# Tube feeder for a pick-and-place machine

**Who needs it**
- Small electronics assemblers receive ICs in plastic tubes. Their placement machine needs them one at a time at a fixed pickup point.
- We want a vibration feeder that the operator sets up for each package.

**What it must do**
- Feed three tubes side by side, each 8.3 to 20.3 mm wide. The ICs are SO8 to PLCC44, 6.2 to 17.65 mm wide.
- Bring up the next IC within 2 s, with tubes full or nearly empty.
- Hold it within ±2 mm sideways. The machine's camera corrects the rest.
- Let the operator change the height of the tubes' rear by at least 45 mm.
- Run 16 hours a day.

**What it must fit**
- The feeder table has one row of M6 holes, 25 mm apart, and ends 20 mm behind the last hole.
- Room: 440 mm long, 135 mm wide and 160 mm above the table. Behind the table's edge it may hang 70 mm below the table top.
- Mass: 3.5 kg at most, since one person lifts it on and off.
- Outlet: 220 V, 50 Hz, two flat pins (GB 1002), no earth. Each feeder may draw 6 W.

**Surroundings**
- Dry room, 15 to 35 °C. Lanes are wiped with isopropanol.
- The ICs are sensitive to static, so metal that they touch must be bonded to the table.
- People lean on feeders. A hand (150 N) on either end, the top or the control casing must leave nothing bent.

**Business**
- 1,000 a year for five years.
- Works cost: 170 euros. Tooling may be spread over all five years.
- We are a small metalworking firm. The sheet on our shelf is 3.04 mm thick, and other gauges are ordered specially.
- One person does the wiring and has 20 minutes a unit.

The designer's answer:

**What shakes the ICs forward**

The ICs must slide along a nearly level track for 16 hours a day. An unbalance motor would have to turn at about 6,000 rpm. Its force rises with its speed, so rate and stroke can't be set apart, and its bearings wear. I choose a deck on leaf springs, pulled by an electromagnet: nothing slides or rolls.

The leaves lean 20 degrees rearward. The magnet pulls the deck back and down, and the leaves throw it forward and up. With friction of 0.4, an IC slips once the deck reaches 0.4/(cos 20° + 0.4 sin 20°) = 0.37 g. A stroke of 0.1 mm at 98 Hz already gives 1.9 g.

**Tuning the leaves**

Four leaves of hard 301 stainless, 0.76 thick and 34 wide, are free over 27.6 mm. With rigid clamps each gives E·b·t³/L³ = 193,000 × 34 × 0.76³/27.6³, about 137 N/mm, so 550 together. The clamps yield a little, and I count on 430. The deck and all that moves with it weigh 1.05 kg. As one rigid mass that gives a natural frequency of √(430,000/1.05)/2π = 102 Hz. The rear overhang bends instead of following fully, so I expect about 106 Hz, and 98 with full tubes.

The moving block is therefore aluminium, at 0.17 kg. Steel would add about 0.32 kg and cost some 13 Hz.

At 0.43 mm peak to peak, the most I expect from an empty deck, leaf stress is 3·E·t·δ/L² = 125 MPa, low for hard spring strip. Travel ends after 0.5 mm rearward, where a 0.1 mm tape shim meets the poles, and after 1 mm forward, where the armature meets the base.

**An outlet without earth, and 6 W**

A triac on the mains would pulse the coil at a fixed 50 or 100 Hz, while the deck's frequency moves with its load. It would also put mains on a coil inside bare metalwork that has no earth. Instead, an isolated 12 V supply feeds the coil. One dial sets the pulse rate and the other the pulse length.

The coil has 220 turns and takes 1.4 A at the peak. Across two 0.6 mm gaps that gives 0.32 T, and on 640 mm² of poles about 26 N, neglecting the iron. At about 20 mH the field holds 20 mJ. Burnt 100 times a second, that is 2 W on top of the expected 4 W, right at the limit. A bridge therefore returns it to a capacitor.

The control box is flame-retardant ABS. A barrier under the lid encloses the cord's end, fuse and switch, and the screws from the tail end in blind bosses. Only 12 V reaches the dials and the coil.

**Three lanes in 135 mm**

Four fingers, 8.5 wide, slide in two cross slots. At their outer ends the lanes measure 20.5 mm each. The tube itself lies between the fingers and bridges the slots, so no lead catches. The first IC leaves the tube and waits at the end stop. Separate guides for the IC would centre it better, but they need a set for each package. The camera allows the simpler way.

The tubes' rear rests on a bar between two upright links, and a second bar holds them down near the middle of the deck. Each bar carries six collars, two for each tube. Tubes of the full width leave only 8.7 mm between them, so there two neighbours share one collar. Knobs clamp the links to the deck's edges, which makes the feeder 122 mm wide.

The deck is 390 × 100 × 6.35 mm, milled from 6061. Beside the cross slots it is 112 wide, which leaves 10.8 mm of metal at each edge for a leaning hand. Its rear window gives access to the dials and lets the rear table screw through.

**Where the controls go**

Beside the 60 mm channel, a 60 mm box would make the feeder about 151 mm wide, so it must go behind the table's edge. Hung straight down, its 100 mm support breaks the 70 mm limit. Set level, the dials would stand above the deck, under the tubes. At 45 degrees the support ends 62 mm below the table top, and the box stays under the deck.

The tail is S355. A hand on the box's far end puts 150 × 99 N·mm on a bend 50.5 wide and 3.04 thick, or 190 MPa. Bent 5052 aluminium yields at about that.

**Holding on to the table**

The frame is a channel, 60 × 60 mm, with 4 mm walls and an 8 mm floor that takes threads and pins. Folded 3.04 mm sheet is too thin for these. Milling from solid turns three quarters of the bar into chips, so the cost aim decides for an extruded 6063 profile, sawn and drilled. In steel it would weigh 1.2 kg more and break the mass limit. Two pins, 175 mm apart, enter the cores of the table's threads, and two M6 screws hold 225 mm apart.

**Making 1,000 a year**

- Links, end stop, clamp bars, nut strips, tail and front plate are all laser-cut from 3.04 mm sheet, the gauge on the shelf. Whether it lies there in 5052, S235, S355 and 7075 must still be asked. The uprights are 7075, since a sideways hand on the rear bar puts 225 to 450 MPa in them, depending on how firmly the bar holds their tops.
- Leaves are laser-cut flat from hard strip, with round corners and no bends. This 0.76 mm strip and the sheet for spacers (0.91) and dial plate (0.61) are ordered specially.
- Base, upper block, bracket and armature are sawn and milled, with parallel seats.
- Bars and collars are turned from stainless bar.
- Box, lid, bobbin, knobs and dials are moulded. Over 5,000 units a mould costs less a piece than machining. Draft and even walls are the price. The box's two cable holes are milled afterwards, which saves side cores.
- Core laminations are stamped to the common EI 48 shape.
- Screws, pins, potentiometers, switch, bushings, corded plug and connectors are bought.
- Every cable plugs into the board, so nearly all the wiring is made up at the bench.

**Order of assembly**

1. Wind the coil, fit it to the core, and screw core, bracket and base together.
2. Screw the armature to the upper block and join block and base with the leaf packs. Set the air gap through two holes in the block.
3. Screw box to tail and fit the board; fit the controls to the lid.
4. Screw tail, front plate and drive into the channel. Thread the cables, snap in their bushings, plug in and close the lid.
5. Fit fingers and stop to the deck, screw it on, then add bars, links and knobs.

**Check against the brief**

- Three tubes, 8.3 to 20.3 mm: met, lanes open to 20.5.
- Next IC in 2 s, full or nearly empty: to be tested. I expect about 20 mm/s. Full tubes may cut the stroke to 0.13 mm, which leaves little in hand.
- ±2 mm sideways: met with the stop against the fingers, ±1.4 for a PLCC44 in a 20.5 mm lane.
- Rear height: met, 52.5 mm against 45.
- 16 hours a day: leaf stress is low; endurance to be tested.
- Table holes and edge: met. Pins and screws keep the 25 mm pitch, the housing ends 17 mm behind the last hole, and the sloping tail clears the table's edge by over 4 mm.
- Room: met. Length is 396 mm of 440 with the stop out, width 122 of 135, height 142 of 160 above the table and 62 of 70 below.
- Mass: about 2.8 kg by estimate, to be weighed.
- Outlet without earth: double or reinforced insulation; to be tested on every unit.
- 6 W: 4 W expected, to be measured.
- 15 to 35 °C: the coil loses only 0.66² × 1.5 = 0.65 W; its warming is to be tested.
- Isopropanol: met, it doesn't harm the bare aluminium of deck, stop and fingers.
- Bonding: to be measured. Deck, stop and fingers are bare aluminium, and their path runs through the leaves to the table. An anodic layer would insulate the fingers from the deck, so they have none.
- Leaning hand: the deck's front corners hold by the sum below, the rest to be tested. The uprights come near the 500 MPa yield of 7075. How firmly the bar holds their tops must be worked out before release, and if it is too little, they must be wider than 11 mm. If one deck rail beside the window took the whole load, it would see 250 MPa against about 275, and 274 with the hand at the very end. So the rails' sharing of the load must be calculated, and the rails widened if one takes nearly all. Beside the cross slots a deck 100 wide would keep only 4.8 mm at each edge, where a hand on a front corner would give up to 300 MPa, over the yield. At 112 wide each edge keeps 10.8 mm. If one edge takes the whole 150 × 66 N·mm, it sees 136 MPa.
- 1,000 a year: not shown yet. The processes are chosen for it, but the machine and assembly hours a unit must be added up against what the firm has free.
- 170 euros: not costed. The sawn profile, common sheet and moulded parts serve it.
- 20 minutes of wiring: about 15 expected, to be timed.

Two more points stay open. The deck's rear overhang has its own resonance between 46 and 67 Hz, inside the dial's range, so the throw is uneven there and the operator must turn past it. Before release, the board's lowest rate must be raised above 67 Hz. The fuse is reached only by opening the box; the buyer has yet to say whether that will do.

design.py (build123d, millimetres) builds the pieces and their assembly, and ends with product, the parts list, where each made piece names the folder of its shop programs. Part 1 of 2:

FILE: design.py
"""Three-lane vibratory feeder for SMD tubes. The pickup end of the deck is at x = 0."""
from math import cos, radians, tan

from build123d import *


SHEET, EDGE = 3.04, 0.3
M3_CLEAR, M4_CLEAR, M5_CLEAR, M6_CLEAR, WASHER_T = 3.4, 4.5, 5.5, 6.6, 0.8
SUNK_HEAD, SUNK_BELOW = {2.2: (4.3, 1.3), 4: (7.5, 2.2), 5: (9.2, 2.5)}, 0.2  # across and high, DIN 7982 and DIN 965
SINK = {d: round(d + 2 * (high + SUNK_BELOW), 1) for d, (_, high) in SUNK_HEAD.items()}

# Housing and tail; heights count from the machine's feeder table
TABLE = 62
HOUSING_FRONT, HOUSING_REAR, HOUSING_W, HOUSING_H = 3, -249.5, 60, 60
HOUSING_WALL, HOUSING_FLOOR = 4, 8
SIDE_HOLE_X, SIDE_HOLE_Z, SIDE_HOLE_D = -17, 11, 4.5
END_X, END_W, END_H, FOOT_L, BEND_R = -15, 50.5, 49, 26, 4
FOOT_ROW = 17
FOOT_SCREWS = [(FOOT_ROW, y) for y in (-15, 15)]
FRONT_SCREWS, REAR_SCREWS = [(END_X - x, y) for x, y in FOOT_SCREWS], [(HOUSING_REAR + x, y) for x, y in FOOT_SCREWS]
# On one row of the table's M6 holes at 25: a screw from above in each open end of the channel, and two pins in the threads' cores
TABLE_GRID, PIN_D, PIN_L, PIN_SEAT = 25, 4.763, 12.7, 4.74
TABLE_HOLES, TABLE_PINS = ([(HOUSING_REAR + FOOT_ROW + n * TABLE_GRID, 0) for n in pitches] for pitches in ((0, 9), (1, 8)))
RISER_D, RISER_H = 12, 10  # lifts the screw's head, so that the key swings over the control box
TAIL_ANGLE, TAIL_L, TAIL_KNEE, TAIL_NECK, NECK_R, BOX_DOWN = 45, 100, 3, 6, 2.5, 48

# Deck
DECK_L, DECK_W, DECK_T, DECK_TOP = 390, 100, 6.35, TABLE + 72
DECK_Z = DECK_TOP - DECK_T
RAIL, WINDOW_FRONT, WINDOW_REAR, NOTCH_X, WINDOW_R = 11, -248, -355, -366, 7
DECK_SCREWS = [Vector(-133, 0) + Vector(17.5, 0).rotate(Axis.Z, a) for a in (0, 120, 240)]
CROSS_SLOTS = (-66, -51)
EAR_L, EAR_W, EAR_R = 48, 112, 2.5  # the deck is wider beside the cross slots, for a hand on a front corner
STUD_DEPTH = 12.5

# Lanes; each tube, up to 20.3 wide, lies between two fingers, bridges the cross slots and ends one IC short of the stop
LANE_PITCH = 29
FINGER_Y = [(i - 1.5) * LANE_PITCH for i in range(4)]
FINGER_L, FINGER_W, FINGER_T, FINGER_TIP, FINGER_TAPER = 64, 8.5, 4.5, 3.5, 17
STOP_W, STOP_Y, STOP_TRAVEL = 20, 44, 5.5
FINGER_HOLES = [(x + STOP_W, 0) for x in CROSS_SLOTS]
STRIP_L, STRIP_W, STRIP_PITCH = 24, 8, CROSS_SLOTS[1] - CROSS_SLOTS[0]

# Tube bars; a rise is the height of a bar's axis over its knobs
REAR_X, REAR_RISE, HOLD_X, HOLD_RISE = -378, 65, -170, 13.5
STUD_Z = DECK_Z + DECK_T / 2
BAR_D, BAR_THREAD = 7.938, 9
COLLAR_D, COLLAR_W, COLLAR_BORE, COLLAR_PITCH = 15.5, 5, 8, 18.5
LINK_W, LINK_SLOT, LINK_END, LINK_SLOT_TOP, HOLD_REACH = 11, 4.3, 5, 12.5, 22
KNOB_AF, KNOB_H, KNOB_HUB, KNOB_CORE, KNOB_BOLT_Z, KNOB_NECK = 16, 8, 10.4, 13.2, 3, 0.5

# Drive
LEAN, DRIVE_X, DRIVE_L, DRIVE_W = 20, -145.5, 125, 38.1
AIR_GAP, SHIM_T, LIMIT_GAP = 0.6, 0.1, 1  # the shim keeps the armature from sticking to the poles
BASE_H, BLOCK_H, RECESS_FLOOR, RECESS_REAR = 17.462, 14.287, 5, -183
BASE_Z, BLOCK_Z = TABLE + HOUSING_FLOOR, DECK_Z - BLOCK_H
OPENING = BLOCK_Z - BASE_Z - BASE_H
BASE_X = DRIVE_X + (OPENING + BASE_H) / 2 * tan(radians(LEAN))
BLOCK_X = DRIVE_X - (OPENING + BLOCK_H) / 2 * tan(radians(LEAN))
THROW = Vector(1, 0, 0).rotate(Axis.Y, -LEAN)
BASE_SCREWS, BASE_THREAD = [(-53, 0), (53, 0)], 11
FLOOR_SCREWS = [(BASE_X + x, y) for x, y in BASE_SCREWS]
PAD_REAR, PAD_FRONT, PAD_H = -150, -107, 1  # the deck touches the upper block only round its three screws
# Four leaves give about 430 N/mm: the deck feeds at 106 Hz, 98 with full tubes, well over the rear overhang's 46 to 67 Hz.
# Full pulses of 23 N hold 7.6 N at that rate: 0.43 mm peak to peak empty (Q 15), 0.13 mm or 2.5 g loaded (Q 5); ICs slide from 0.37 g.
LEAF_T, LEAF_W, SPACER_T, CLAMP_W, SEAT_PITCH, SEAT_THREAD = 0.76, 34, 0.91, 12.7, 22, 9
LEAF_SPAN = OPENING / cos(radians(LEAN)) + CLAMP_W
PACK_T = 2 * LEAF_T + SPACER_T
ARMATURE_X, ARMATURE_T, ARMATURE_H, ARMATURE_PITCH, ARMATURE_THREAD = -128.5, 9.3, 28.575, 20, 10
COUNTERBORE_D, COUNTERBORE = 8, 4.5
POLE_X, LIMIT_X = ARMATURE_X - ARMATURE_T / 2 - AIR_GAP, ARMATURE_X + ARMATURE_T / 2 + LIMIT_GAP
CORE_W, CORE_L, CORE_LEG, CORE_WINDOW, CORE_H = 48, 32, 16, 24, 20  # the E of an EI 48 lamination
CORE_HOLES = [(-28, -18), (-28, 18)]
BOBBIN_L, BOBBIN_CHEEK, BOBBIN_WALL, BOBBIN_RIM, BOBBIN_PLAY, STACK_PLAY = 23.6, 1.4, 1.4, 7.4, 0.2, 0.6
TAGS, TAG_W, TAG_L, TAG_SEAT, TAG_BOSS, LEAD_SLOT = [(x, BOBBIN_L / 2, 14) for x in (-5, 5)], 1, 9, 1.2, 4, 1.5
COIL_BUILD, WRAP_T = 5, 0.2
COIL_VOLTS, COIL_PEAK_AMPS, COIL_AMPS, COIL_TURNS, COIL_WIRE, TUNED_HZ = 12, 1.4, 0.66, 220, 0.56, 100  # isolated from the mains
LEAD_D, CLIP_X, CLIP_Z, CLIP_RISE, CLIP_W, CLIP_T, CLIP_THREAD = 5, -191, 5.5, 7.5, 7, 0.8, 8  # the lead passes below the leaves' free span
BRACKET_L, BRACKET_W, BRACKET_H, BRACKET_FOOT = 22.225, 44, 9.525, 4.8
BRACKET_FRONT, BRACKET_STEP, BRACKET_SLOTS, BRACKET_TRAVEL = -24.5, -33, [(-39.5, -11), (-39.5, 11)], 3
CORE_Z = BASE_Z + RECESS_FLOOR + BRACKET_H

# Control box, in its own frame: x runs up the tail
BOX_L, BOX_W, BOX_H, BOX_WALL, BOX_R, LID_T, DRAFT = 102, 60, 47.6, 3, 1.5, 2.4, 0.6
LID_SCREWS = [(-41, -23.5), (41, 23.5)]
POST_L, POST_W, POST_CORE, POST_GRIP, PILOT_D = 4.5, 9, 6, 6, 1.7  # corner posts, cored from below
POSTS = [(x + s * POST_L / 2, y) for s, (x, y) in zip((-1, 1), LID_SCREWS)]
BOX_SCREWS = [(x, y) for x in (-42, 20) for y in (-13, 13)]
BOSS_D, BOSS_H, BOSS_PILOT, BOSS_DEPTH = 6, 9, 2.3, 7.2  # blind, so that no metal passes the wall
GRIP_D, GRIP_FLATS, GRIP_NECK, GRIP_PLAY, GRIP_Y, GRIP_Z, CORD_D = 10, 8.8, 3.1, 0.1, -10, 26, 5  # the flats keep it from turning
BARRIER_X, BARRIER_Y, BARRIER_T, BARRIER_GAP = -6.5, 3.6, 1.8, 0.5  # walls in the cord's end, fuse and switch
DIALS, SWITCH_AT = [(-22, -6.5), (22, -6.5)], (-22, 15)
POT_THREAD, POT_BUSH, POT_TAB, SWITCH_THREAD, SWITCH_BUSH, PANEL_PLAY, NUT_T = 7, 6.5, (-7.8, 0), 6, 8, 0.3, 2
PLATE_L, PLATE_W, PLATE_T, TICKS, TICK_FROM, TICK_TO, DIAL_SWEEP = 71, 54, 0.61, 11, 9, 11.3, 300
PANEL_Z = BOX_H + LID_T + PLATE_T
DIAL_D, DIAL_H, SKIRT_D, SKIRT_H, DIAL_BORE, DIAL_RECESS = 13.5, 14.5, 16, 2, 11.5, 2.5
SHAFT_D, SHAFT_FLAT, SHAFT_L, SHAFT_SHOULDER = 6, 1.5, 15, 8  # 6 mm D shaft, 4.5 across the flat
DIAL_PLAY, RIB_R, RIB_CRUSH = 0.2, 0.5, 0.1  # each a side
BOARD_L, BOARD_W, BOARD_T, BOARD_Z, BOARD_HOLE, BOARD_NOTCH = 88, 51, 1.6, 10, 2.4, 8.5
BOARD_SCREWS = [(-41, 21), (-31, -21), (38, -21), (40, 12)]  # uneven, so that the board fits one way only
MAINS_PAD, SWITCH_PAD, COIL_PAD, DIAL_PAD = (-32.7, 22.4), (-11.8, 19.8), (40, 1.5), (-14, -20)  # pin 1 of each header
PLUG_AT, PLUG_ANGLE, PLUG_L, PLUG_H = (-484, -14), 128, 38, 16

# Wiring; the mains cord and the coil cable are equally thick, so that one bushing grips either
HANK_AT, HANK_ANGLE, TWIST_D = (-438, -71, 8), 116, 1.2
MAINS_AMPS, DIAL_AMPS = 0.05, 0.001
JACKET_IN, JACKET_ASIDE = 19, 1.3  # where a jacket ends, from the box's outside
BRIDGE_AT, BRIDGE_SPAN, BRIDGE_W, BRIDGE_T, BRIDGE_GAP, SHUT_OFF = (0, -11), 4, 3, 1.6, 2, 5  # takes a 2.5 mm cable tie


def make_deck():
    with BuildPart() as deck:
        with BuildSketch() as plan:
            Rectangle(DECK_L, DECK_W, align=(Align.MAX, Align.CENTER))
            with Locations((sum(CROSS_SLOTS) / 2, 0)):
                Rectangle(EAR_L, EAR_W)
            _, *ears, _ = plan.vertices().group_by(Axis.X)
            fillet(ears[0] + ears[1], EAR_R)
            with Locations((WINDOW_FRONT, 0), (NOTCH_X, 0)):
                RectangleRounded(WINDOW_FRONT - WINDOW_REAR, DECK_W - 2 * RAIL, WINDOW_R, align=(Align.MAX, Align.CENTER), mode=Mode.SUBTRACT)
            rear, *_, front = plan.vertices().group_by(Axis.X)
            fillet(rear + front, 0.8)
            with Locations(*[(x, 0) for x in CROSS_SLOTS]):
                SlotCenterToCenter(2 * FINGER_Y[-1], M3_CLEAR, rotation=90, mode=Mode.SUBTRACT)
            with Locations((-STOP_W / 2, -STOP_Y), (-STOP_W / 2, STOP_Y)):
                Circle(3 / 2, mode=Mode.SUBTRACT)
        extrude(amount=DECK_T)
        with Locations(Pos(Z=DECK_T)), Locations(*DECK_SCREWS):
            CounterSinkHole(M4_CLEAR / 2, SINK[4] / 2, counter_sink_angle=90)
        with Locations(*edges_at(REAR_X, DECK_T / 2), *edges_at(HOLD_X, DECK_T / 2)):
            Hole(4 / 2, STUD_DEPTH)
    return deck.part


def edges_at(x, z):
    """A place on each side of the deck: z points outward and y up."""
    return [Plane((x, s * DECK_W / 2, z), (-s, 0, 0), (0, s, 0)).location for s in (-1, 1)]


def make_finger():
    side = [(0, FINGER_W / 2), (FINGER_TAPER - FINGER_L, FINGER_W / 2), (-FINGER_L, FINGER_TIP / 2)]
    with BuildPart() as finger:
        with BuildSketch():
            Polygon(*side, *[(x, -y) for x, y in reversed(side)], align=None)
            with Locations(*FINGER_HOLES):
                Circle(M3_CLEAR / 2, mode=Mode.SUBTRACT)
        extrude(amount=FINGER_T)
        chamfer(finger.faces().sort_by(Axis.Z)[-1].outer_wire().edges(), EDGE)
    return finger.part


def holed_plate(length, width, thickness, hole, pitch, span=0):
    """A plate with one pair of holes, or two pairs a span apart."""
    with BuildPart() as plate:
        with BuildSketch():
            RectangleRounded(length, width, 1.5)
            with GridLocations(pitch, span, 2, 2 if span else 1):
                Circle(hole / 2, mode=Mode.SUBTRACT)
        extrude(amount=thickness)
    return plate.part


def make_nut_strip():
    return holed_plate(STRIP_L, STRIP_W, SHEET, 3, STRIP_PITCH)


def make_leaf_spring():
    return holed_plate(LEAF_W, LEAF_SPAN + CLAMP_W, LEAF_T, M4_CLEAR, SEAT_PITCH, LEAF_SPAN)


def make_clamp_bar():
    return holed_plate(LEAF_W, CLAMP_W, SHEET, M4_CLEAR, SEAT_PITCH)


def make_spacer():
    return holed_plate(LEAF_W, CLAMP_W, SPACER_T, M4_CLEAR, SEAT_PITCH)


def make_end_stop(edge_stock=0):
    with BuildPart() as stop:
        with BuildSketch():
            with Locations((0, edge_stock / 2)):
                Rectangle(DECK_W, STOP_W + edge_stock)
            with GridLocations(2 * STOP_Y, 0, 2, 1):
                SlotCenterToCenter(2 * STOP_TRAVEL, M3_CLEAR, rotation=90, mode=Mode.SUBTRACT)
        extrude(amount=SHEET)
    return stop.part


def make_link(reach=HOLD_REACH):
    with BuildPart() as link:
        with BuildSketch():
            with Locations((0, -reach / 2)):
                RectangleRounded(LINK_W, reach + 2 * LINK_END, 2)
            Circle(M3_CLEAR / 2, mode=Mode.SUBTRACT)
            with Locations((0, -(reach + LINK_SLOT_TOP) / 2)):
                SlotCenterToCenter(reach - LINK_SLOT_TOP, LINK_SLOT, rotation=90, mode=Mode.SUBTRACT)
        extrude(amount=SHEET)
    return link.part


def make_upright():
    return make_link(REAR_RISE)


def make_bar():
    with BuildPart() as bar:
        Cylinder(BAR_D / 2, DECK_W)
        chamfer(bar.edges().filter_by(GeomType.CIRCLE), EDGE)
        with Locations(Pos(Z=DECK_W / 2), Pos(Z=-DECK_W / 2) * Rot(X=180)):
            Hole(3 / 2, BAR_THREAD)
    return bar.part


def make_collar():
    with BuildPart() as collar:
        Cylinder(COLLAR_D / 2, COLLAR_W, rotation=(0, 0, -90))
        chamfer(collar.edges().filter_by(GeomType.CIRCLE), EDGE)
        Hole(COLLAR_BORE / 2)
        with BuildSketch(Plane.ZX):
            Circle(3 / 2)
        extrude(amount=COLLAR_D, mode=Mode.SUBTRACT)
    return collar.part


def make_knob(insert=True):
    with BuildPart() as knob:
        with BuildSketch(Plane.XY.offset(KNOB_NECK)):
            RegularPolygon(KNOB_AF / 2, 6, major_radius=False)
        extrude(amount=KNOB_H - KNOB_NECK, taper=1)
        chamfer(knob.edges().group_by(Axis.Z)[-1], 0.6)
        with BuildSketch():  # cored from the back
            Circle(KNOB_CORE / 2)
        extrude(amount=KNOB_H - 2.5, taper=1, mode=Mode.SUBTRACT)
        with BuildSketch(Plane.XY.offset(KNOB_H - 2.5)):
            Circle(KNOB_HUB / 2)
        extrude(amount=2.5 - KNOB_H, taper=1)
        if insert:
            add(Pos(Z=KNOB_BOLT_Z) * make_stud(), mode=Mode.SUBTRACT)
    return knob.part


def housing_section():
    with BuildSketch() as section:
        Rectangle(HOUSING_W, HOUSING_H, align=(Align.CENTER, Align.MIN))
        with Locations((0, HOUSING_FLOOR)):
            Rectangle(HOUSING_W - 2 * HOUSING_WALL, HOUSING_H, align=(Align.CENTER, Align.MIN), mode=Mode.SUBTRACT)
        fillet(section.vertices(), 0.6)
    return section.face()


def make_housing():
    with BuildPart() as housing:
        extrude(Plane.YZ.offset(HOUSING_REAR) * housing_section(), HOUSING_FRONT - HOUSING_REAR, dir=(1, 0, 0))
        with Locations(Plane((SIDE_HOLE_X, -HOUSING_W / 2, SIDE_HOLE_Z), z_dir=(0, -1, 0))):
            Hole(SIDE_HOLE_D / 2, 2 * HOUSING_WALL)
        with Locations(Rot(X=180)), Locations(*FLOOR_SCREWS):
            CounterSinkHole(M5_CLEAR / 2, SINK[5] / 2, counter_sink_angle=90)
        with Locations(*FRONT_SCREWS, *REAR_SCREWS):
            Hole(4 / 2)
        with Locations(*TABLE_HOLES):
            Hole(M6_CLEAR / 2)
        with Locations(*TABLE_PINS):
            Hole(PIN_SEAT / 2)
    return housing.part


def make_front_plate():
    with BuildPart() as plate:
        with BuildSketch(Plane.XZ) as side:
            Polygon((0, 0), (FOOT_L, 0), (FOOT_L, SHEET), (SHEET, SHEET), (SHEET, END_H), (0, END_H), align=None)
            fillet(side.vertices().sort_by_distance((SHEET, SHEET))[0], BEND_R)
            fillet(side.vertices().sort_by_distance((0, 0))[0], BEND_R + SHEET)
        extrude(amount=END_W / 2, both=True)
        with Locations(*FOOT_SCREWS):
            Hole(M4_CLEAR / 2)
    return plate.part


SLOPE = Pos(-TAIL_KNEE, 0, SHEET) * Rot(Y=-TAIL_ANGLE)


def make_tail():
    """The level tongue lies on the housing's floor; the sloping leg carries the control box."""
    knee, ham = (-TAIL_KNEE, SHEET), (SHEET * tan(radians(TAIL_ANGLE / 2)) - TAIL_KNEE, 0)
    tip = [(SLOPE * Pos(-TAIL_L, 0, z)).position for z in (0, -SHEET)]
    with BuildPart() as tail:
        with BuildSketch(Plane.XZ) as side:
            Polygon(ham, (FOOT_L, 0), (FOOT_L, SHEET), knee, *[(p.X, p.Z) for p in tip], align=None)
            fillet(side.vertices().sort_by_distance(ham)[0], BEND_R)
            fillet(side.vertices().sort_by_distance(knee)[0], BEND_R + SHEET)
        extrude(amount=HOUSING_W / 2, both=True)
        with BuildSketch(SLOPE * Pos(-TAIL_NECK)), GridLocations(0, 2 * END_W, 1, 2):
            RectangleRounded(TAIL_L, END_W, NECK_R, align=(Align.MIN, Align.CENTER))
        extrude(amount=TAIL_L, both=True, mode=Mode.SUBTRACT)
        with Locations(*FOOT_SCREWS):
            Hole(M4_CLEAR / 2)
        with Locations((FOOT_ROW, 0)):
            Hole(M6_CLEAR / 2)
        with Locations(SLOPE * Pos(-BOX_DOWN)), Locations(*BOX_SCREWS):
            Hole(M3_CLEAR / 2, 2 * SHEET)
    return tail.part


def seats(height, side):
    """The middle of the screw row on each sloping end of a block; side +1 is by its top edge."""
    z = side * (height / 2 - CLAMP_W / 2 * cos(radians(LEAN)))
    return [Plane((s * DRIVE_L / 2 - z * tan(radians(LEAN)), 0, z), (0, s, 0), THROW * s) for s in (1, -1)]


def spring_block(height, side):
    shift = height / 2 * tan(radians(LEAN))
    with BuildPart() as block:
        with BuildSketch(Plane.XZ):
            Polygon(*[(i * DRIVE_L / 2 - k * shift, k * height / 2) for i, k in ((-1, -1), (1, -1), (1, 1), (-1, 1))], align=None)
        extrude(amount=DRIVE_W / 2, both=True)
        with Locations(*seats(height, side)), GridLocations(SEAT_PITCH, 0, 2, 1):
            Hole(4 / 2, SEAT_THREAD)
    return block.part


CLIP_SEAT = Pos(CLIP_X - BASE_X, -DRIVE_W / 2, CLIP_Z - BASE_H / 2) * Rot(X=90)


def make_base():
    """The front wall of the recess limits the armature's forward travel."""
    blank = spring_block(BASE_H, 1)
    with BuildPart() as base:
        add(blank)
        with Locations((RECESS_REAR - BASE_X, 0, RECESS_FLOOR - BASE_H / 2)):
            Box(LIMIT_X - RECESS_REAR, DRIVE_W, BASE_H, align=(Align.MIN, Align.CENTER, Align.MIN), mode=Mode.SUBTRACT)
        with Locations(Pos(POLE_X - BASE_X)), Locations(*BRACKET_SLOTS):
            Hole(4 / 2)
        with Locations(Pos(Z=-BASE_H / 2) * Rot(X=180)), Locations(*BASE_SCREWS):
            Hole(5 / 2, BASE_THREAD)
        with Locations(CLIP_SEAT):
            Hole(3 / 2, CLIP_THREAD)
    return base.part


def make_upper_block():
    blank = spring_block(BLOCK_H, -1)
    with BuildPart() as block:
        add(blank)
        for x, side in ((PAD_REAR, Align.MAX), (PAD_FRONT, Align.MIN)):
            with Locations((x - BLOCK_X, 0, BLOCK_H / 2)):
                Box(DRIVE_L, DRIVE_W, PAD_H, align=(side, Align.CENTER, Align.MAX), mode=Mode.SUBTRACT)
        with Locations(Pos(-BLOCK_X)), Locations(*DECK_SCREWS):
            Hole(4 / 2)
        with Locations((ARMATURE_X - BLOCK_X, 0, BLOCK_H / 2)), GridLocations(0, ARMATURE_PITCH, 1, 2):
            CounterBoreHole(M4_CLEAR / 2, COUNTERBORE_D / 2, COUNTERBORE)
        with Locations(Pos(POLE_X - BLOCK_X)), Locations(*BRACKET_SLOTS):  # for the key that sets the air gap
            Hole(M4_CLEAR / 2)
    return block.part


def make_armature():
    with BuildPart() as armature:
        Box(ARMATURE_T, CORE_W, ARMATURE_H, align=(Align.CENTER, Align.CENTER, Align.MAX))
        with GridLocations(0, ARMATURE_PITCH, 1, 2):
            Hole(4 / 2, ARMATURE_THREAD)
    return armature.part


def make_core(pole_stock=0):
    with BuildPart() as core:
        with BuildSketch():
            with Locations((-CORE_L, 0)):
                Rectangle(CORE_L + pole_stock, CORE_W, align=(Align.MIN, Align.CENTER))
            with GridLocations(0, 1.5 * CORE_LEG, 1, 2):
                Rectangle(2 * CORE_WINDOW, CORE_LEG / 2, mode=Mode.SUBTRACT)
            with Locations(*CORE_HOLES):
                Circle(M3_CLEAR / 2, mode=Mode.SUBTRACT)
        extrude(amount=CORE_H)
    return core.part


def round_leg(out):
    """Sizes of a rounded rectangle that lies so far outside the centre leg of the highest stack."""
    return CORE_LEG + 2 * out, CORE_H + STACK_PLAY + 2 * out, out


def make_bobbin():
    """Its axis lies along y, in the mould's parting plane."""
    width, height, corner = round_leg(BOBBIN_WALL)
    with BuildPart() as bobbin:
        with BuildSketch(Plane.XZ) as tube:
            Trapezoid(width, height / 2, 90 - DRAFT, align=(Align.CENTER, Align.MIN))
            fillet(tube.vertices().group_by(Axis.Y)[-1], corner)
        extrude(amount=(BOBBIN_L - BOBBIN_CHEEK) / 2)
        with BuildSketch(Plane.YZ), Locations(((BOBBIN_CHEEK - BOBBIN_L) / 2, 0)):
            Trapezoid(BOBBIN_CHEEK, height, 90 - DRAFT, align=(Align.CENTER, Align.MIN))
        extrude(amount=width, both=True)
        with BuildSketch(Plane.XZ):
            RectangleRounded(*round_leg(BOBBIN_RIM))
        extrude(amount=BOBBIN_L, mode=Mode.INTERSECT)
        with BuildSketch(Plane.XZ):
            Rectangle(*round_leg(BOBBIN_PLAY)[:2])
        extrude(amount=BOBBIN_L, taper=-DRAFT, mode=Mode.SUBTRACT)
        mirror(about=Plane.XZ)
        mirror(about=Plane.XY)
        with BuildSketch(Plane.XZ.offset((BOBBIN_CHEEK - BOBBIN_L) / 2)), Locations(*[(x, z) for x, _, z in TAGS]):
            Circle(TAG_BOSS / 2)
        extrude(amount=-TAG_BOSS - BOBBIN_CHEEK / 2, taper=1)
        with Locations(*TAGS), Locations(Pos(Y=TAG_BOSS) * Rot(X=-90)):
            Hole(TAG_SEAT / 2, TAG_BOSS)
        with BuildSketch(Plane.XY.offset(height / 2)), Locations((0, BOBBIN_L / 2)):  # the winding's ends leave by this slot
            Rectangle(LEAD_SLOT, 3 * BOBBIN_CHEEK)
        extrude(amount=BOBBIN_RIM, taper=-3, mode=Mode.SUBTRACT)
    return bobbin.part


def make_coil(inside=BOBBIN_WALL, build=COIL_BUILD):
    with BuildPart() as coil:
        with BuildSketch():
            RectangleRounded(*round_leg(inside + build))
            RectangleRounded(*round_leg(inside), mode=Mode.SUBTRACT)
        extrude(amount=BOBBIN_L / 2 - BOBBIN_CHEEK, both=True)
    return coil.part


def make_bracket():
    """Its slots set the air gap; the pole faces lie at x = 0."""
    with BuildPart() as bracket:
        with Locations((BRACKET_FRONT, 0)):
            Box(BRACKET_L, BRACKET_W, BRACKET_FOOT, align=(Align.MAX, Align.CENTER, Align.MIN))
            Box(BRACKET_FRONT - BRACKET_STEP, BRACKET_W, BRACKET_H, align=(Align.MAX, Align.CENTER, Align.MIN))
        with BuildSketch(), Locations(*BRACKET_SLOTS):
            SlotCenterToCenter(BRACKET_TRAVEL, M4_CLEAR)
        extrude(amount=BRACKET_FOOT, mode=Mode.SUBTRACT)
        with Locations(*CORE_HOLES):
            Hole(3 / 2)
    return bracket.part


BOX_GRIPS = [Rot(Z=a) * Pos(BOX_L / 2, GRIP_Y, BOX_H) * Rot(Y=90 + DRAFT) * Pos(BOX_H - GRIP_Z) for a in (180, 0)]


def double_d():
    Circle((GRIP_D + GRIP_PLAY) / 2)
    Rectangle(2 * GRIP_D, GRIP_FLATS + GRIP_PLAY, mode=Mode.INTERSECT)


def make_box(milled=True):
    with BuildPart() as box:
        with BuildSketch(Plane.XY.offset(BOX_H)):
            RectangleRounded(BOX_L, BOX_W, BOX_R)
        extrude(amount=-BOX_H, taper=DRAFT)
        with BuildSketch(Plane.XY.offset(BOX_H)):
            RectangleRounded(BOX_L - 2 * BOX_WALL, BOX_W - 2 * BOX_WALL, BOX_R)
        extrude(amount=BOX_WALL - BOX_H, taper=DRAFT, mode=Mode.SUBTRACT)
        fillet(box.faces().filter_by(Plane.XY).sort_by(Axis.Z)[1].edges(), 0.8)
        with BuildSketch(Plane.XY.offset(BOX_WALL)), Locations(*POSTS):
            SlotCenterToCenter(POST_L, POST_W)
        extrude(amount=BOX_H - BOX_WALL, taper=DRAFT)
        with BuildSketch(), Locations(*POSTS):
            SlotCenterToCenter(POST_L, POST_CORE)
        extrude(amount=BOX_H - POST_GRIP, taper=DRAFT, mode=Mode.SUBTRACT)
        with Locations(*LID_SCREWS):
            Hole(PILOT_D / 2)
        with BuildSketch(Plane.XY.offset(BOX_WALL)), Locations(*BOARD_SCREWS):
            Circle(2.7)
        extrude(amount=BOARD_Z - BOX_WALL, taper=1)
        with BuildSketch(Plane.XY.offset(BOARD_Z)), Locations(*BOARD_SCREWS):
            Circle(PILOT_D / 2)
        extrude(amount=BOX_WALL - BOARD_Z, taper=DRAFT, mode=Mode.SUBTRACT)
        with BuildSketch(Plane.XY.offset(BOX_WALL)), Locations(*BOX_SCREWS):
            Circle(BOSS_D / 2)
        extrude(amount=BOSS_H - BOX_WALL, taper=1)
        with BuildSketch(), Locations(*BOX_SCREWS):
            Circle(BOSS_PILOT / 2)
        extrude(amount=BOSS_DEPTH, taper=DRAFT, mode=Mode.SUBTRACT)
        if milled:
            with BuildSketch(*[Pos(grip.position) * Rot(Y=90) for grip in BOX_GRIPS]):
                double_d()
            extrude(amount=BOX_WALL + 1, both=True, mode=Mode.SUBTRACT)
    return box.part


def panel_holes():
    with Locations(*DIALS):
        Hole((POT_THREAD + PANEL_PLAY) / 2)
    with Locations(SWITCH_AT):
        Hole((SWITCH_THREAD + PANEL_PLAY) / 2)


def bridge_window():
    """The mould reaches the tie bridge's upper side through the lid; the dial plate covers the opening."""
    with BuildPart(mode=Mode.PRIVATE) as window:
        with BuildSketch(Plane.XY.offset(-BRIDGE_GAP)), Locations(BRIDGE_AT):
            Rectangle(BRIDGE_SPAN, BRIDGE_SPAN)
        extrude(amount=BRIDGE_GAP + LID_T, taper=-SHUT_OFF)
    return window.part


def make_lid():
    with BuildPart() as lid:
        with BuildSketch():
            RectangleRounded(BOX_L, BOX_W, BOX_R)
        extrude(amount=LID_T, taper=1)
        with BuildSketch():  # locating rim
            RectangleRounded(BOX_L - 2 * BOX_WALL - 0.5, BOX_W - 2 * BOX_WALL - 0.5, 2)
            offset(amount=-1.4, mode=Mode.SUBTRACT)
            with Locations(*LID_SCREWS):
                Rectangle(2 * POST_W, 2 * POST_W, mode=Mode.SUBTRACT)
        extrude(amount=-2)
        inset, corner = BOX_WALL + BARRIER_GAP, (BARRIER_X + BARRIER_T / 2, BARRIER_Y - BARRIER_T / 2)
        with BuildSketch(), Locations(corner):
            Rectangle(BOX_L / 2 - inset + corner[0], BARRIER_T, align=(Align.MAX, Align.MIN))
            Rectangle(BARRIER_T, BOX_W / 2 - inset - corner[1], align=(Align.MAX, Align.MIN))
        extrude(amount=BOARD_Z + BOARD_T + BARRIER_GAP - BOX_H, taper=DRAFT)
        with BuildSketch(), Locations(BRIDGE_AT):  # tie bridge for the dial loom
            Rectangle(BRIDGE_W, BRIDGE_SPAN + 2 * BRIDGE_T)
        extrude(amount=-BRIDGE_GAP - BRIDGE_T, taper=DRAFT)
        add(bridge_window(), mode=Mode.SUBTRACT)
        with Locations(Pos(Z=LID_T)), Locations(*LID_SCREWS):
            CounterSinkHole(2.5 / 2, SINK[2.2] / 2, counter_sink_angle=90)
        with Locations(*DIALS), Locations(POT_TAB):  # for the tabs that keep the potentiometers from turning
            Hole(M3_CLEAR / 2)
        panel_holes()
    return lid.part


def ticks():
    return [Location(dial, DIAL_SWEEP * (i / (TICKS - 1) - 0.5)) for dial in DIALS for i in range(TICKS)]


def make_dial_plate():
    with BuildPart() as plate:
        with BuildSketch():
            RectangleRounded(PLATE_L, PLATE_W, 1)
        extrude(amount=PLATE_T)
        panel_holes()
        with BuildSketch(Plane.XY.offset(PLATE_T)), Locations(*ticks()), Locations((TICK_FROM, 0)):
            Rectangle(TICK_TO - TICK_FROM, 0.2, align=(Align.MIN, Align.CENTER))
        extrude(amount=-0.3, mode=Mode.SUBTRACT)
    return plate.part


def make_dial():
    with BuildPart() as dial:
        with BuildSketch():
            Circle(DIAL_D / 2)
        extrude(amount=DIAL_H, taper=1.5)
        fillet(dial.edges().sort_by(Axis.Z)[-1], 0.8)
        with BuildSketch(Plane.XY.offset(DIAL_H)), Locations((0, -DIAL_D / 2)):  # pointer groove
            Rectangle(1, 2)
        extrude(amount=-DIAL_H, taper=1, mode=Mode.SUBTRACT)
        with BuildSketch():
            Circle(SKIRT_D / 2)
        extrude(amount=SKIRT_H, taper=1.5)
        with BuildSketch():
            Circle(SHAFT_D / 2 + 1.3)
        extrude(amount=DIAL_RECESS, taper=2, mode=Mode.SUBTRACT)
        with BuildSketch():
            Circle(SHAFT_D / 2 + DIAL_PLAY)
            with Locations((0, SHAFT_FLAT + DIAL_PLAY)):
                Rectangle(SHAFT_D, SHAFT_D, align=(Align.CENTER, Align.MIN), mode=Mode.SUBTRACT)
        extrude(amount=DIAL_BORE, taper=DRAFT, mode=Mode.SUBTRACT)
        with BuildSketch(Plane.XY.offset(DIAL_RECESS + 1)):  # crush ribs
            with PolarLocations(SHAFT_D / 2 + RIB_R - RIB_CRUSH, 2, -150, 240):
                Circle(RIB_R)
            with Locations((0, SHAFT_FLAT + RIB_R - RIB_CRUSH)), GridLocations(SHAFT_D / 2, 0, 2, 1):
                Circle(RIB_R)
        extrude(amount=DIAL_BORE - DIAL_RECESS)
    return dial.part


def make_board():
    with BuildPart() as board:
        with BuildSketch():
            Rectangle(BOARD_L, BOARD_W)
            with Locations(*[(s * BOARD_L / 2, s * BOARD_W / 2) for s in (-1, 1)]):
                RectangleRounded(2 * BOARD_NOTCH, 2 * BOARD_NOTCH, 1, mode=Mode.SUBTRACT)
        extrude(amount=BOARD_T)
        with Locations(*BOARD_SCREWS):
            Hole(BOARD_HOLE / 2)
    return board.part


# Bought parts

def rod(d, bottom, top, mode=Mode.ADD):
    with Locations((0, 0, (bottom + top) / 2)):
        Cylinder(d / 2, top - bottom, mode=mode)


def hexagon(flats, bottom, top, mode=Mode.ADD):
    with BuildSketch(Plane.XY.offset(bottom), mode=Mode.PRIVATE) as outline:
        RegularPolygon(flats / 2, 6, major_radius=False)
    extrude(outline.sketch, top - bottom, mode=mode)


def cross_recess(d, top):
    for plane in (Plane.XZ, Plane.YZ):
        with BuildSketch(plane, mode=Mode.PRIVATE) as wing:
            Polygon((-0.5 * d, top), (-0.15 * d, top - 0.5 * d), (0.15 * d, top - 0.5 * d), (0.5 * d, top), align=None)
        extrude(wing.sketch, 0.11 * d, both=True, mode=Mode.SUBTRACT)


def make_socket_screw(d, length):
    head, key = {3: (5.5, 2.5), 4: (7, 3), 6: (10, 5)}[d]
    with BuildPart() as screw:
        rod(head, 0, d)
        chamfer(screw.edges().sort_by(Axis.Z)[-1], d / 10)
        rod(d, -length, 0)
        hexagon(key, 0.45 * d, d, Mode.SUBTRACT)
    return screw.part


def make_pan_screw(d, length):
    head, height = {2.2: (4.2, 1.8), 2.9: (5.5, 2.4), 3: (5.6, 2.4)}[d]
    with BuildPart() as screw:
        rod(head, 0, height)
        fillet(screw.edges().sort_by(Axis.Z)[-1], 0.55 * height)
        rod(d, -length, 0)
        cross_recess(d, height)
    return screw.part


def make_sunk_screw(d, length):
    head, height = SUNK_HEAD[d]
    with BuildPart() as screw:
        rod(head, -height, 0)
        chamfer(screw.edges().sort_by(Axis.Z)[0], (head - d) / 2)
        rod(d, -length, 0)
        cross_recess(d, 0)
    return screw.part


def make_set_screw():
    with BuildPart() as screw:
        rod(3, -3, 0)
        hexagon(1.5, -1.2, 0, Mode.SUBTRACT)
    return screw.part


def make_stud():
    with BuildPart() as bolt:
        rod(4, -16, 0)
        hexagon(7, 0, 2.8)
    return bolt.part


def make_ring(outside, bore, height):
    with BuildPart() as ring:
        rod(outside, 0, height)
        Hole(bore / 2)
    return ring.part


def make_dowel():
    with BuildPart() as dowel:
        rod(PIN_D, -PIN_L, 0)
        chamfer(dowel.edges().filter_by(GeomType.CIRCLE), 0.5)
    return dowel.part


def make_coil_tag():
    with BuildPart() as tag:
        Box(TAG_W, TAG_L, TAG_W, align=(Align.CENTER, Align.MIN, Align.CENTER))
    return tag.part


def make_cable_clip():
    loop = LEAD_D / 2 + CLIP_T
    with BuildPart() as clip:
        with BuildSketch(Plane.YZ):
            with Locations((CLIP_RISE, 0)):
                Rectangle(CLIP_RISE + CLIP_W / 2, 2 * CLIP_T, align=(Align.MAX, Align.MIN))
            with Locations((CLIP_RISE, loop)):
                Circle(loop)
                Circle(LEAD_D / 2, mode=Mode.SUBTRACT)
        extrude(amount=CLIP_W / 2, both=True)
        Hole(M3_CLEAR / 2)
    return clip.part


def make_panel_nut(d, flats):
    with BuildPart() as nut:
        hexagon(flats, 0, NUT_T)
        Hole(d / 2)
    return nut.part


def make_shim():
    with BuildPart() as shim:
        Box(SHIM_T, CORE_W, CORE_H, align=(Align.MAX, Align.CENTER, Align.MIN))
    return shim.part


SWITCH_L, SWITCH_W, SWITCH_H = 13, 8, 10
POT_LUGS, SWITCH_LUGS = [(x, -11.5, -5) for x in (-5, 0, 5)], [(x, 0, -15) for x in (-2.4, 2.4)]


def make_pot():
    with BuildPart() as pot:
        rod(16.5, -9, 0)
        rod(POT_THREAD, 0, POT_BUSH)
        rod(SHAFT_D + 0.1, 0, POT_BUSH, Mode.SUBTRACT)
        with Locations(POT_TAB):
            Box(1.2, 2.8, 4.4)
        with Locations(*POT_LUGS):
            Box(2, 6, 0.5, align=(Align.CENTER, Align.MIN, Align.MIN))
    return pot.part


def make_pot_shaft():
    with BuildPart() as shaft:
        rod(SHAFT_D, 0, SHAFT_L)
        with Locations((0, SHAFT_FLAT, SHAFT_SHOULDER)):
            Box(SHAFT_D, SHAFT_D, SHAFT_L, align=(Align.CENTER, Align.MIN, Align.MIN), mode=Mode.SUBTRACT)
    return shaft.part


def make_switch():
    with BuildPart() as switch:
        Box(SWITCH_L, SWITCH_W, SWITCH_H, align=(Align.CENTER, Align.CENTER, Align.MAX))
        rod(SWITCH_THREAD, 0, SWITCH_BUSH)
        with Locations((0, 0, SWITCH_BUSH)):
            Sphere(2.05, mode=Mode.SUBTRACT)
        with Locations(*SWITCH_LUGS):
            Box(0.8, 2, 5, align=(Align.CENTER, Align.CENTER, Align.MIN))
    return switch.part


def make_switch_sleeve():
    """Shrunk over the switch, its lugs and both leads"""
    with BuildPart() as sleeve:
        for walls, mode in ((1, Mode.ADD), (-0.1, Mode.SUBTRACT)):
            for z, length, width in ((0, SWITCH_L, SWITCH_W), (-SWITCH_H, SWITCH_L, SWITCH_W), (-19, 6.8, 2)):
                with BuildSketch(Plane.XY.offset(z)):
                    Rectangle(length + walls, width + walls)
            loft(ruled=True, mode=mode)
    return sleeve.part


def make_toggle():
    with BuildPart() as toggle:
        Cone(1.1, 1.5, 9, align=(Align.CENTER, Align.CENTER, Align.MIN))
        fillet(toggle.edges().sort_by(Axis.Z)[-1], 1)
        Sphere(2)
    return toggle.part


def make_cord_grip():
    with BuildPart() as grip:
        rod(GRIP_D, -GRIP_NECK, 0)
        with Locations((0, 0, -GRIP_NECK)):
            Cone(GRIP_D / 2 - 0.5, GRIP_D / 2 + 0.4, 3, align=(Align.CENTER, Align.CENTER, Align.MAX))
        Box(2 * GRIP_D, GRIP_FLATS, 2 * GRIP_D, mode=Mode.INTERSECT)
        rod(GRIP_D + 2.5, 0, 3)
        Hole(CORD_D / 2)
    return grip.part


def make_plug():
    with BuildPart() as plug:
        for x, width, height in ((0, 24, PLUG_H), (-14, 21, PLUG_H - 1), (-26, 11, 10), (-PLUG_L, 8, 8)):
            with BuildSketch(Plane.YZ.offset(x)):
                RectangleRounded(width, height, 3)
        loft(ruled=True)
        with BuildSketch(Plane.YZ), GridLocations(12.7, 0, 2, 1):  # two flat blades, GB 1002
            Rectangle(1.5, 6.3)
        extrude(amount=15)
    return plug.part


def string(d, points):
    """A plastic-covered tie that runs smoothly through the points."""
    ways = [(Vector(b) - Vector(a)).normalized() for a, b in zip(points[:1] + points, points[1:] + points[-1:])]
    return {"d": d, "finish": "black plastic", "through": [["frame", p, list(w)] for p, w in zip(points, ways)]}


def wire_end(copy, by, point, out, **more):
    return {"on": copy, "by": by, "at": list(point), "out": list(out), **more}


def in_line(by, point, along, **more):
    """A hold, or the end of a jacket."""
    return {"by": by, "at": list(point), "along": list(along), **more}


def header(ref, housing, **more):
    return {"board": "Board-1", "ref": ref, "by": housing, **more}


def copies(name, *numbers):
    return [f"{name}-{n}" for n in numbers]


def every(name, count):
    return copies(name, *range(1, count + 1))


def put(names, way=(0, 0, 1), travel=30):
    return {"put": names, "from": list(way), "travel": travel}


def made(folder, material, finish, **more):
    return {"folder": folder, "material": material, "finish": finish, **more}


def threaded(name, d, pitch, start, end, male=True, **more):
    return {"bought": name, "material": "steel", "finish": "zinc steel", **more,
            "threads": [{"male": male, "d": d, "pitch": pitch, "from": [0, 0, start], "to": [0, 0, end]}]}


if __name__ == "__main__":
    on_tail = Pos(HOUSING_REAR, 0, BASE_Z)
    in_box, on_base = on_tail * SLOPE * Pos(-BOX_DOWN), Pos(BASE_X, 0, BASE_Z + BASE_H / 2)
    risers = [Pos(*p, z) for p, z in zip(TABLE_HOLES, (BASE_Z + SHEET, BASE_Z))]
    on_leg = Pos(POLE_X - CORE_WINDOW + BOBBIN_L / 2, 0, CORE_Z + CORE_H / 2) * Plane.YZ.location
    on_bobbin, on_clip = on_leg * Rot(X=-90), on_base * CLIP_SEAT
    on_bracket = Pos(POLE_X, 0, BASE_Z + RECESS_FLOOR)
    packs = [Plane((DRIVE_X + s * DRIVE_L / 2, 0, BLOCK_Z - OPENING / 2), (0, s, 0), THROW * s).location for s in (1, -1)]
    pack_ends = [pack * Rot(Z=a) * Pos(Y=LEAF_SPAN / 2) for pack in packs for a in (180, 0)]
    pack_screws = [end * Pos(s * SEAT_PITCH / 2, 0, PACK_T + SHEET) for end in pack_ends for s in (-1, 1)]
    bar_ends = edges_at(REAR_X, STUD_Z + REAR_RISE) + edges_at(HOLD_X, STUD_Z + HOLD_RISE)
    bars = [end * Pos(Z=-DECK_W / 2) for end in bar_ends[::2]]
    collars = [bar * Pos(Z=(2.5 - i) * COLLAR_PITCH) for bar in bars for i in range(6)]
    knobs = [edge * Pos(Z=SHEET) for x in (REAR_X, HOLD_X) for edge in edges_at(x, STUD_Z)]
    grips = [in_box * grip for grip in BOX_GRIPS]
    pots, on_switch = [in_box * Pos(*p, BOX_H) for p in DIALS], in_box * Pos(*SWITCH_AT, BOX_H)
    on_plug = Pos(*PLUG_AT, PLUG_H / 2) * Rot(Z=PLUG_ANGLE)
    on_hank = Pos(HANK_AT) * Rot(Z=HANK_ANGLE)

    def each(places, piece):
        return [place * piece for place in places]

    assembly = Compound(children=[
        Pos(Z=TABLE) * make_housing(),  # Housing-1
        *each([Pos(*p, BASE_Z) for p in TABLE_PINS], make_dowel()),  # Table pin
        *each(risers, make_ring(RISER_D, M6_CLEAR, RISER_H)),  # Table spacer
        *each([riser * Pos(Z=RISER_H) for riser in risers], make_socket_screw(6, 30)),  # Table screw
        Pos(END_X, 0, BASE_Z) * Rot(Z=180) * make_front_plate(),  # Front plate-1
        on_tail * make_tail(),  # Tail-1
        *each([Pos(*p, BASE_Z + SHEET) for p in FRONT_SCREWS], make_socket_screw(4, 10)),  # Front screw
        *each([Pos(*p, BASE_Z + SHEET) for p in REAR_SCREWS], make_socket_screw(4, 10)),  # Rear screw
        on_base * make_base(),  # Base-1
        on_clip * make_cable_clip(),  # Cable clip-1
        on_clip * Pos(Z=2 * CLIP_T) * make_pan_screw(3, 8),  # Clip screw-1
        *each([Pos(*p, TABLE + SUNK_BELOW) * Rot(X=180) for p in FLOOR_SCREWS], make_sunk_screw(5, 16)),  # Floor screw
        on_bracket * make_bracket(),  # Bracket-1
        *each([on_bracket * Pos(*p, BRACKET_FOOT) for p in BRACKET_SLOTS], make_ring(9, 4.3, WASHER_T)),  # Bracket washer
        *each([on_bracket * Pos(*p, BRACKET_FOOT + WASHER_T) for p in BRACKET_SLOTS], make_socket_screw(4, 10)),  # Bracket screw
        Pos(POLE_X, 0, CORE_Z) * make_core(),  # Core-1
        *each([Pos(POLE_X + x, y, CORE_Z + CORE_H) for x, y in CORE_HOLES], make_socket_screw(3, 25)),  # Core screw
        on_bobbin * make_bobbin(),  # Bobbin-1
        *each([on_bobbin * Pos(p) for p in TAGS], make_coil_tag()),  # Solder tag
        on_leg * make_coil(),  # Coil-1
        on_leg * make_coil(BOBBIN_WALL + COIL_BUILD, WRAP_T),  # Wrap-1
        Pos(BLOCK_X, 0, BLOCK_Z + BLOCK_H / 2) * make_upper_block(),  # Upper block-1
        Pos(ARMATURE_X, 0, BLOCK_Z) * make_armature(),  # Armature-1
        Pos(POLE_X + AIR_GAP, 0, BLOCK_Z - ARMATURE_H) * make_shim(),  # Shim-1
        *each([Pos(ARMATURE_X, s * ARMATURE_PITCH / 2, DECK_Z - COUNTERBORE) for s in (-1, 1)], make_socket_screw(4, 16)),  # Armature screw
        *each([pack * Pos(Z=z) for pack in packs for z in (0, LEAF_T + SPACER_T)], make_leaf_spring()),  # Leaf spring
        *each([end * Pos(Z=LEAF_T) for end in pack_ends], make_spacer()),  # Spacer
        *each([end * Pos(Z=PACK_T) for end in pack_ends], make_clamp_bar()),  # Clamp bar
        *each(pack_screws, make_socket_screw(4, 12)),  # Clamp screw
        Pos(Z=DECK_Z) * make_deck(),  # Deck-1
        *each([Pos(p.X, p.Y, DECK_TOP - SUNK_BELOW) for p in DECK_SCREWS], make_sunk_screw(4, 16)),  # Deck screw
        *each([Pos(-STOP_W, y, DECK_TOP) for y in FINGER_Y], make_finger()),  # Finger
        *each([Pos(sum(CROSS_SLOTS) / 2, y, DECK_Z - SHEET) for y in FINGER_Y], make_nut_strip()),  # Nut strip
        *each([Pos(x, y, DECK_TOP + FINGER_T) for y in FINGER_Y for x in CROSS_SLOTS], make_pan_screw(3, 14)),  # Finger screw
        Pos(-STOP_W / 2, 0, DECK_TOP) * Rot(Z=90) * make_end_stop(),  # End stop-1
        *each([Pos(-STOP_W / 2, y, DECK_TOP + SHEET) for y in (-STOP_Y, STOP_Y)], make_pan_screw(3, 8)),  # Stop screw
        *each(bar_ends[:2], make_upright()),  # Upright
        *each(bar_ends[2:], make_link()),  # Link
        *each(bars, make_bar()),  # Bar
        *each([end * Pos(Z=SHEET) for end in bar_ends], make_socket_screw(3, 10)),  # Bar screw
        *each(collars, make_collar()),  # Collar
        *each([collar * Rot(X=-90) * Pos(Z=BAR_D / 2 + 3) for collar in collars], make_set_screw()),  # Set screw
        *each(knobs, make_knob()),  # Knob
        *each([knob * Pos(Z=KNOB_BOLT_Z) for knob in knobs], make_stud()),  # Knob stud
        in_box * make_box(),  # Box-1
        *each([in_box * Pos(*p, -SHEET) * Rot(X=180) for p in BOX_SCREWS], make_pan_screw(2.9, 9.5)),  # Box screw
        in_box * Pos(Z=BOARD_Z) * make_board(),  # Board-1
        *each([in_box * Pos(*p, BOARD_Z + BOARD_T) for p in BOARD_SCREWS], make_pan_screw(2.2, 6.5)),  # Board screw
        in_box * Pos(Z=BOX_H) * make_lid(),  # Lid-1
        *each([in_box * Pos(*p, BOX_H + LID_T - SUNK_BELOW) for p in LID_SCREWS], make_sunk_screw(2.2, 9.5)),  # Lid screw
        in_box * Pos(Z=BOX_H + LID_T) * make_dial_plate(),  # Dial plate-1
        *each(pots, make_pot()),  # Potentiometer
        *each(pots, make_pot_shaft()),  # Potentiometer shaft
        *each([in_box * Pos(*p, PANEL_Z) for p in DIALS], make_panel_nut(POT_THREAD, 10)),  # Dial nut
        *each([in_box * Pos(*p, BOX_H + SHAFT_SHOULDER - DIAL_RECESS) for p in DIALS], make_dial()),  # Dial
        on_switch * make_switch(),  # Switch-1
        on_switch * make_switch_sleeve(),  # Shrink sleeve-1
        on_switch * Pos(Z=SWITCH_BUSH) * Rot(Y=-12) * make_toggle(),  # Toggle-1
        in_box * Pos(*SWITCH_AT, PANEL_Z) * make_panel_nut(SWITCH_THREAD, 8),  # Toggle nut-1
        *each(grips, make_cord_grip()),  # Cord grip
        on_plug * make_plug(),  # Plug-1
    ])

    def at(place, *point):
        return (place * Pos(*point)).position

    up_tail, off_tail = in_box.x_axis.direction, in_box.z_axis.direction
    X, Y, Z = Vector(1, 0, 0), Vector(0, 1, 0), Vector(0, 0, 1)

    def led(place, *points):
        return [list(at(place, *p)) for p in points]

    def lugs(copy, place, points):
        middle = (at(place, *points[0]) + at(place, *points[-1])) / 2
        return wire_end(copy, "solder", middle, -off_tail, pins=dict(zip("123", led(place, *points))))

    # Class II: cord, fuse and switch lie behind the lid's barrier; only the isolated 12 V goes to the dials and the coil.
    bushings = [in_line(f"Cord grip-{n}", grip.position, grip.z_axis.direction, after=f"Cord grip-{n}") for n, grip in enumerate(grips, 1)]
    jacket_ends = [in_line("strip", at(grip, 0, JACKET_ASIDE, -JACKET_IN), at(grip, 0, 0.2, -1) - grip.position) for grip in grips]

    # The 1.5 m cord is hanked for shipping: each bight ends in one of the six turns that lie in the twist tie.
    bights = [[(-376, 14, 5), (-424, 36, 3), (-482, 47, 5), (-503, 23, 13), (-470, -32, 18)],
              [(-433, -100, 13), (-412, -141, 11), (-382, -149, 21), (-370, -134, 26), (-413, -86, 19)],
              [(-436, -59, 11), (-418, -13, 3), (-439, 11, 9), (-455, 3, 22), (-447, -37, 29)],
              [(-426, -118, 6), (-406, -159, 4), (-389, -158, 10), (-382, -150, 15), (-410, -99, 20)],
              [(-444, -29, 4), (-446, -8, 3), (-440, 7, 17), (-433, 1, 36), (-432, -11, 41)],
              [(-415, -94, 3), (-376, -142, 17), (-385, -167, 7), (-396, -171, 4), (-434, -111, 6)]]
    turns = led(on_hank, *[(0, y * CORD_D, z * CORD_D / 2) for y, z in ((1, 1), (-1, 1), (0, 1), (-1, -1), (0, -1), (1, -1))])
    starts, ways = led(grips[0], (0, 0, 3)) + turns, [grips[0].z_axis.direction, *[on_hank.x_axis.direction * s for s in (-1, 1) * 3]]
    curves = [Spline(*map(Vector, (starts[i], *bight, turns[i])), tangents=ways[i:i + 2], tangent_scalars=(1, 1)) for i, bight in enumerate(bights)]
    hank = [list(curve @ (i / 18)) for curve in curves for i in range(1, 19)]
    half_tie = [(2, 20, -1), (0.6, 9.5, 0), (0.6, 7.2, 4.7), (0.4, 0, 5.6), (0.2, -7.2, 4.7)]
    twist_tie = string(TWIST_D, led(on_hank, *half_tie) + led(on_hank * Rot(Y=180), *half_tie[::-1]))

    # The cores' contacts pass the hole and are then pushed into their housing. Both mains housings are VHR-3N, 250 V, with the middle way empty.
    mains = [("L", 1, "brown"), ("N", 3, "blue")]
    mains_cord = {
        "name": "Mains cord", "after": "Plug-1",
        "ends": {"plug": wire_end("Plug-1", "mould", at(on_plug, -PLUG_L), -on_plug.x_axis.direction), "jacket": jacket_ends[0],
                 "J1": header("J1", "JST VH 3", fitted_in_place=True, keyed="white housing on a white header")},
        "holds": {"grip": bushings[0]},
        "runs": [["J1", 52, *led(in_box, (-35, 17, 39), (-35, 9, 41), (-26, 7.5, 35), (-26, 7.5, 28)), "jacket", JACKET_IN + 0.1, "grip"],
                 {"via": ["grip", 1435, *hank, "plug"], "dressed": True}],
        "cables": [{"kind": "2x0.5 mains cord H03VV-F", "d": CORD_D, "from": "plug", "to": "jacket",
                    "cores": [[net, net, net, colour, MAINS_AMPS] for net, _, colour in mains]}],
        "wires": [[net, f"jacket.{net}", f"J1.{pin}", f"0.5 mm2 flex {colour}", MAINS_AMPS] for net, pin, colour in mains]}

    # Hooked through the lugs and soldered; the shrink sleeve takes the pull. The slack lies on the barrier's side, away from the lid's seam.
    switch_lead = {
        "name": "Switch lead", "after": "Toggle nut-1",
        "ends": {"switch": lugs("Switch-1", on_switch, SWITCH_LUGS), "J3": header("J3", "JST VH 3", after="Cord grip-2", keyed="red housing on a red header")},
        "runs": [{"via": ["switch", 72, *led(in_box, (-21, 12, 24), (-15, 7, 25), (-11, 7, 38), (-11, 11, 44), (-11.5, 16, 39)), "J3"], "cover": "twisted"}],
        "wires": [[net, pin, lug, f"AWG22 silicone 600 V {colour}", MAINS_AMPS]
                  for net, pin, lug, colour in (("FUSED", "J3.1", "switch.1", "brown"), ("SWITCHED", "J3.3", "switch.2", "black"))]}

    # One plug for both dials, so that they can't be swapped; each rises clockwise. The tie on the lid keeps the pull off the lugs.
    dial_wires = [("RATE", "rate.1", "yellow"), ("RATE", "rate.2", "white"), ("+12V", "rate.3", "red"),
                  ("WIDTH", "stroke.1", "violet"), ("+12V", "stroke.2", "grey"), ("+12V", "stroke.3", "orange")]
    dial_loom = {
        "name": "Dial loom", "after": "Dial nut-2",
        "ends": {"J4": header("J4", "JST XH 6", after="Cord grip-2"),
                 "rate": lugs("Potentiometer-1", pots[0], POT_LUGS), "stroke": lugs("Potentiometer-2", pots[1], POT_LUGS)},
        "holds": {"tie": {"tie": "Lid-1", "at": list(at(in_box, *BRIDGE_AT, BOX_H - BRIDGE_GAP - BRIDGE_T - 1.8)), "along": list(Y)}},
        "runs": [*[[dial, 36, *led(in_box, (s * 16, -19, 36), (s * 4, -20, 41)), "tie"] for dial, s in (("rate", -1), ("stroke", 1))],
                 {"via": ["tie", 90, *led(in_box, (2, 8, 41), (10, 12, 37), (13, -2, 32), (5, -15, 31), (-5, -20, 31)), "J4"], "cover": "sleeve"}],
        "wires": [[net, f"J4.{pin}", lug, f"AWG26 {colour}", DIAL_AMPS] for pin, (net, lug, colour) in enumerate(dial_wires, 1)]}

    # Soldered before the carrier covers the tags. Neutral-cure silicone on the core's back keeps the shaking off the joints,
    # and the bow between clip and dab lets the magnet slide when the air gap is set. Nothing on the deck is wired.
    poles = [(1, "COIL2", "black"), (2, "COIL1", "red")]
    in_clip, on_yoke = Pos(at(on_clip, 0, CLIP_RISE, LEAD_D / 2 + CLIP_T)), Pos(POLE_X - CORE_L, 0, CORE_Z)
    coil_cable = {
        "name": "Coil cable", "after": "Bracket screw-2",
        "ends": {"J2": header("J2", "JST XH 2", after="Cord grip-2"), "box end": jacket_ends[1], "coil end": in_line("strip", at(in_clip, 17.5, 1, 4), (0.85, 0.15, 0.5)),
                 **{f"tag {n}": wire_end(f"Solder tag-{n}", "solder", at(on_bobbin, x, y + TAG_L, z), (-0.4, 0, -0.9)) for n, (x, y, z) in enumerate(TAGS, 1)}},
        "holds": {"grip": bushings[1], "clip": in_line("Cable clip-1", in_clip.position, X, after="Clip screw-1"),
                  "dab": in_line("glue", at(on_yoke, -1.7, 0, CORE_H / 2), Z, on="Core-1")},
        "runs": [["J2", 50, *led(in_box, (38, 0, 33), (28, -2, 35), (25, -6, 29)), "box end", JACKET_IN + 0.1, "grip"],
                 ["grip", 86, *led(in_clip, (-59, 6, 18), (-34, -1, 6)), "clip", 18.3, "coil end"],
                 ["coil end", 32, *led(on_yoke, (-2, -15, 4), (-2, -5, 2)), "dab", 15.5, "tag 1"], ["dab", 15.5, "tag 2"]],
        "cables": [{"kind": "2x0.34 oil-resistant control cable", "d": LEAD_D, "from": "box end", "to": "coil end",
                    "cores": [[net, str(n), str(n), colour, COIL_AMPS] for n, net, colour in poles]}],
        "wires": [[net, *ends, f"0.34 mm2 flex {colour}", COIL_AMPS]
                  for n, net, colour in poles for ends in ((f"J2.{n}", f"box end.{n}"), (f"coil end.{n}", f"tag {n}.1"))]}
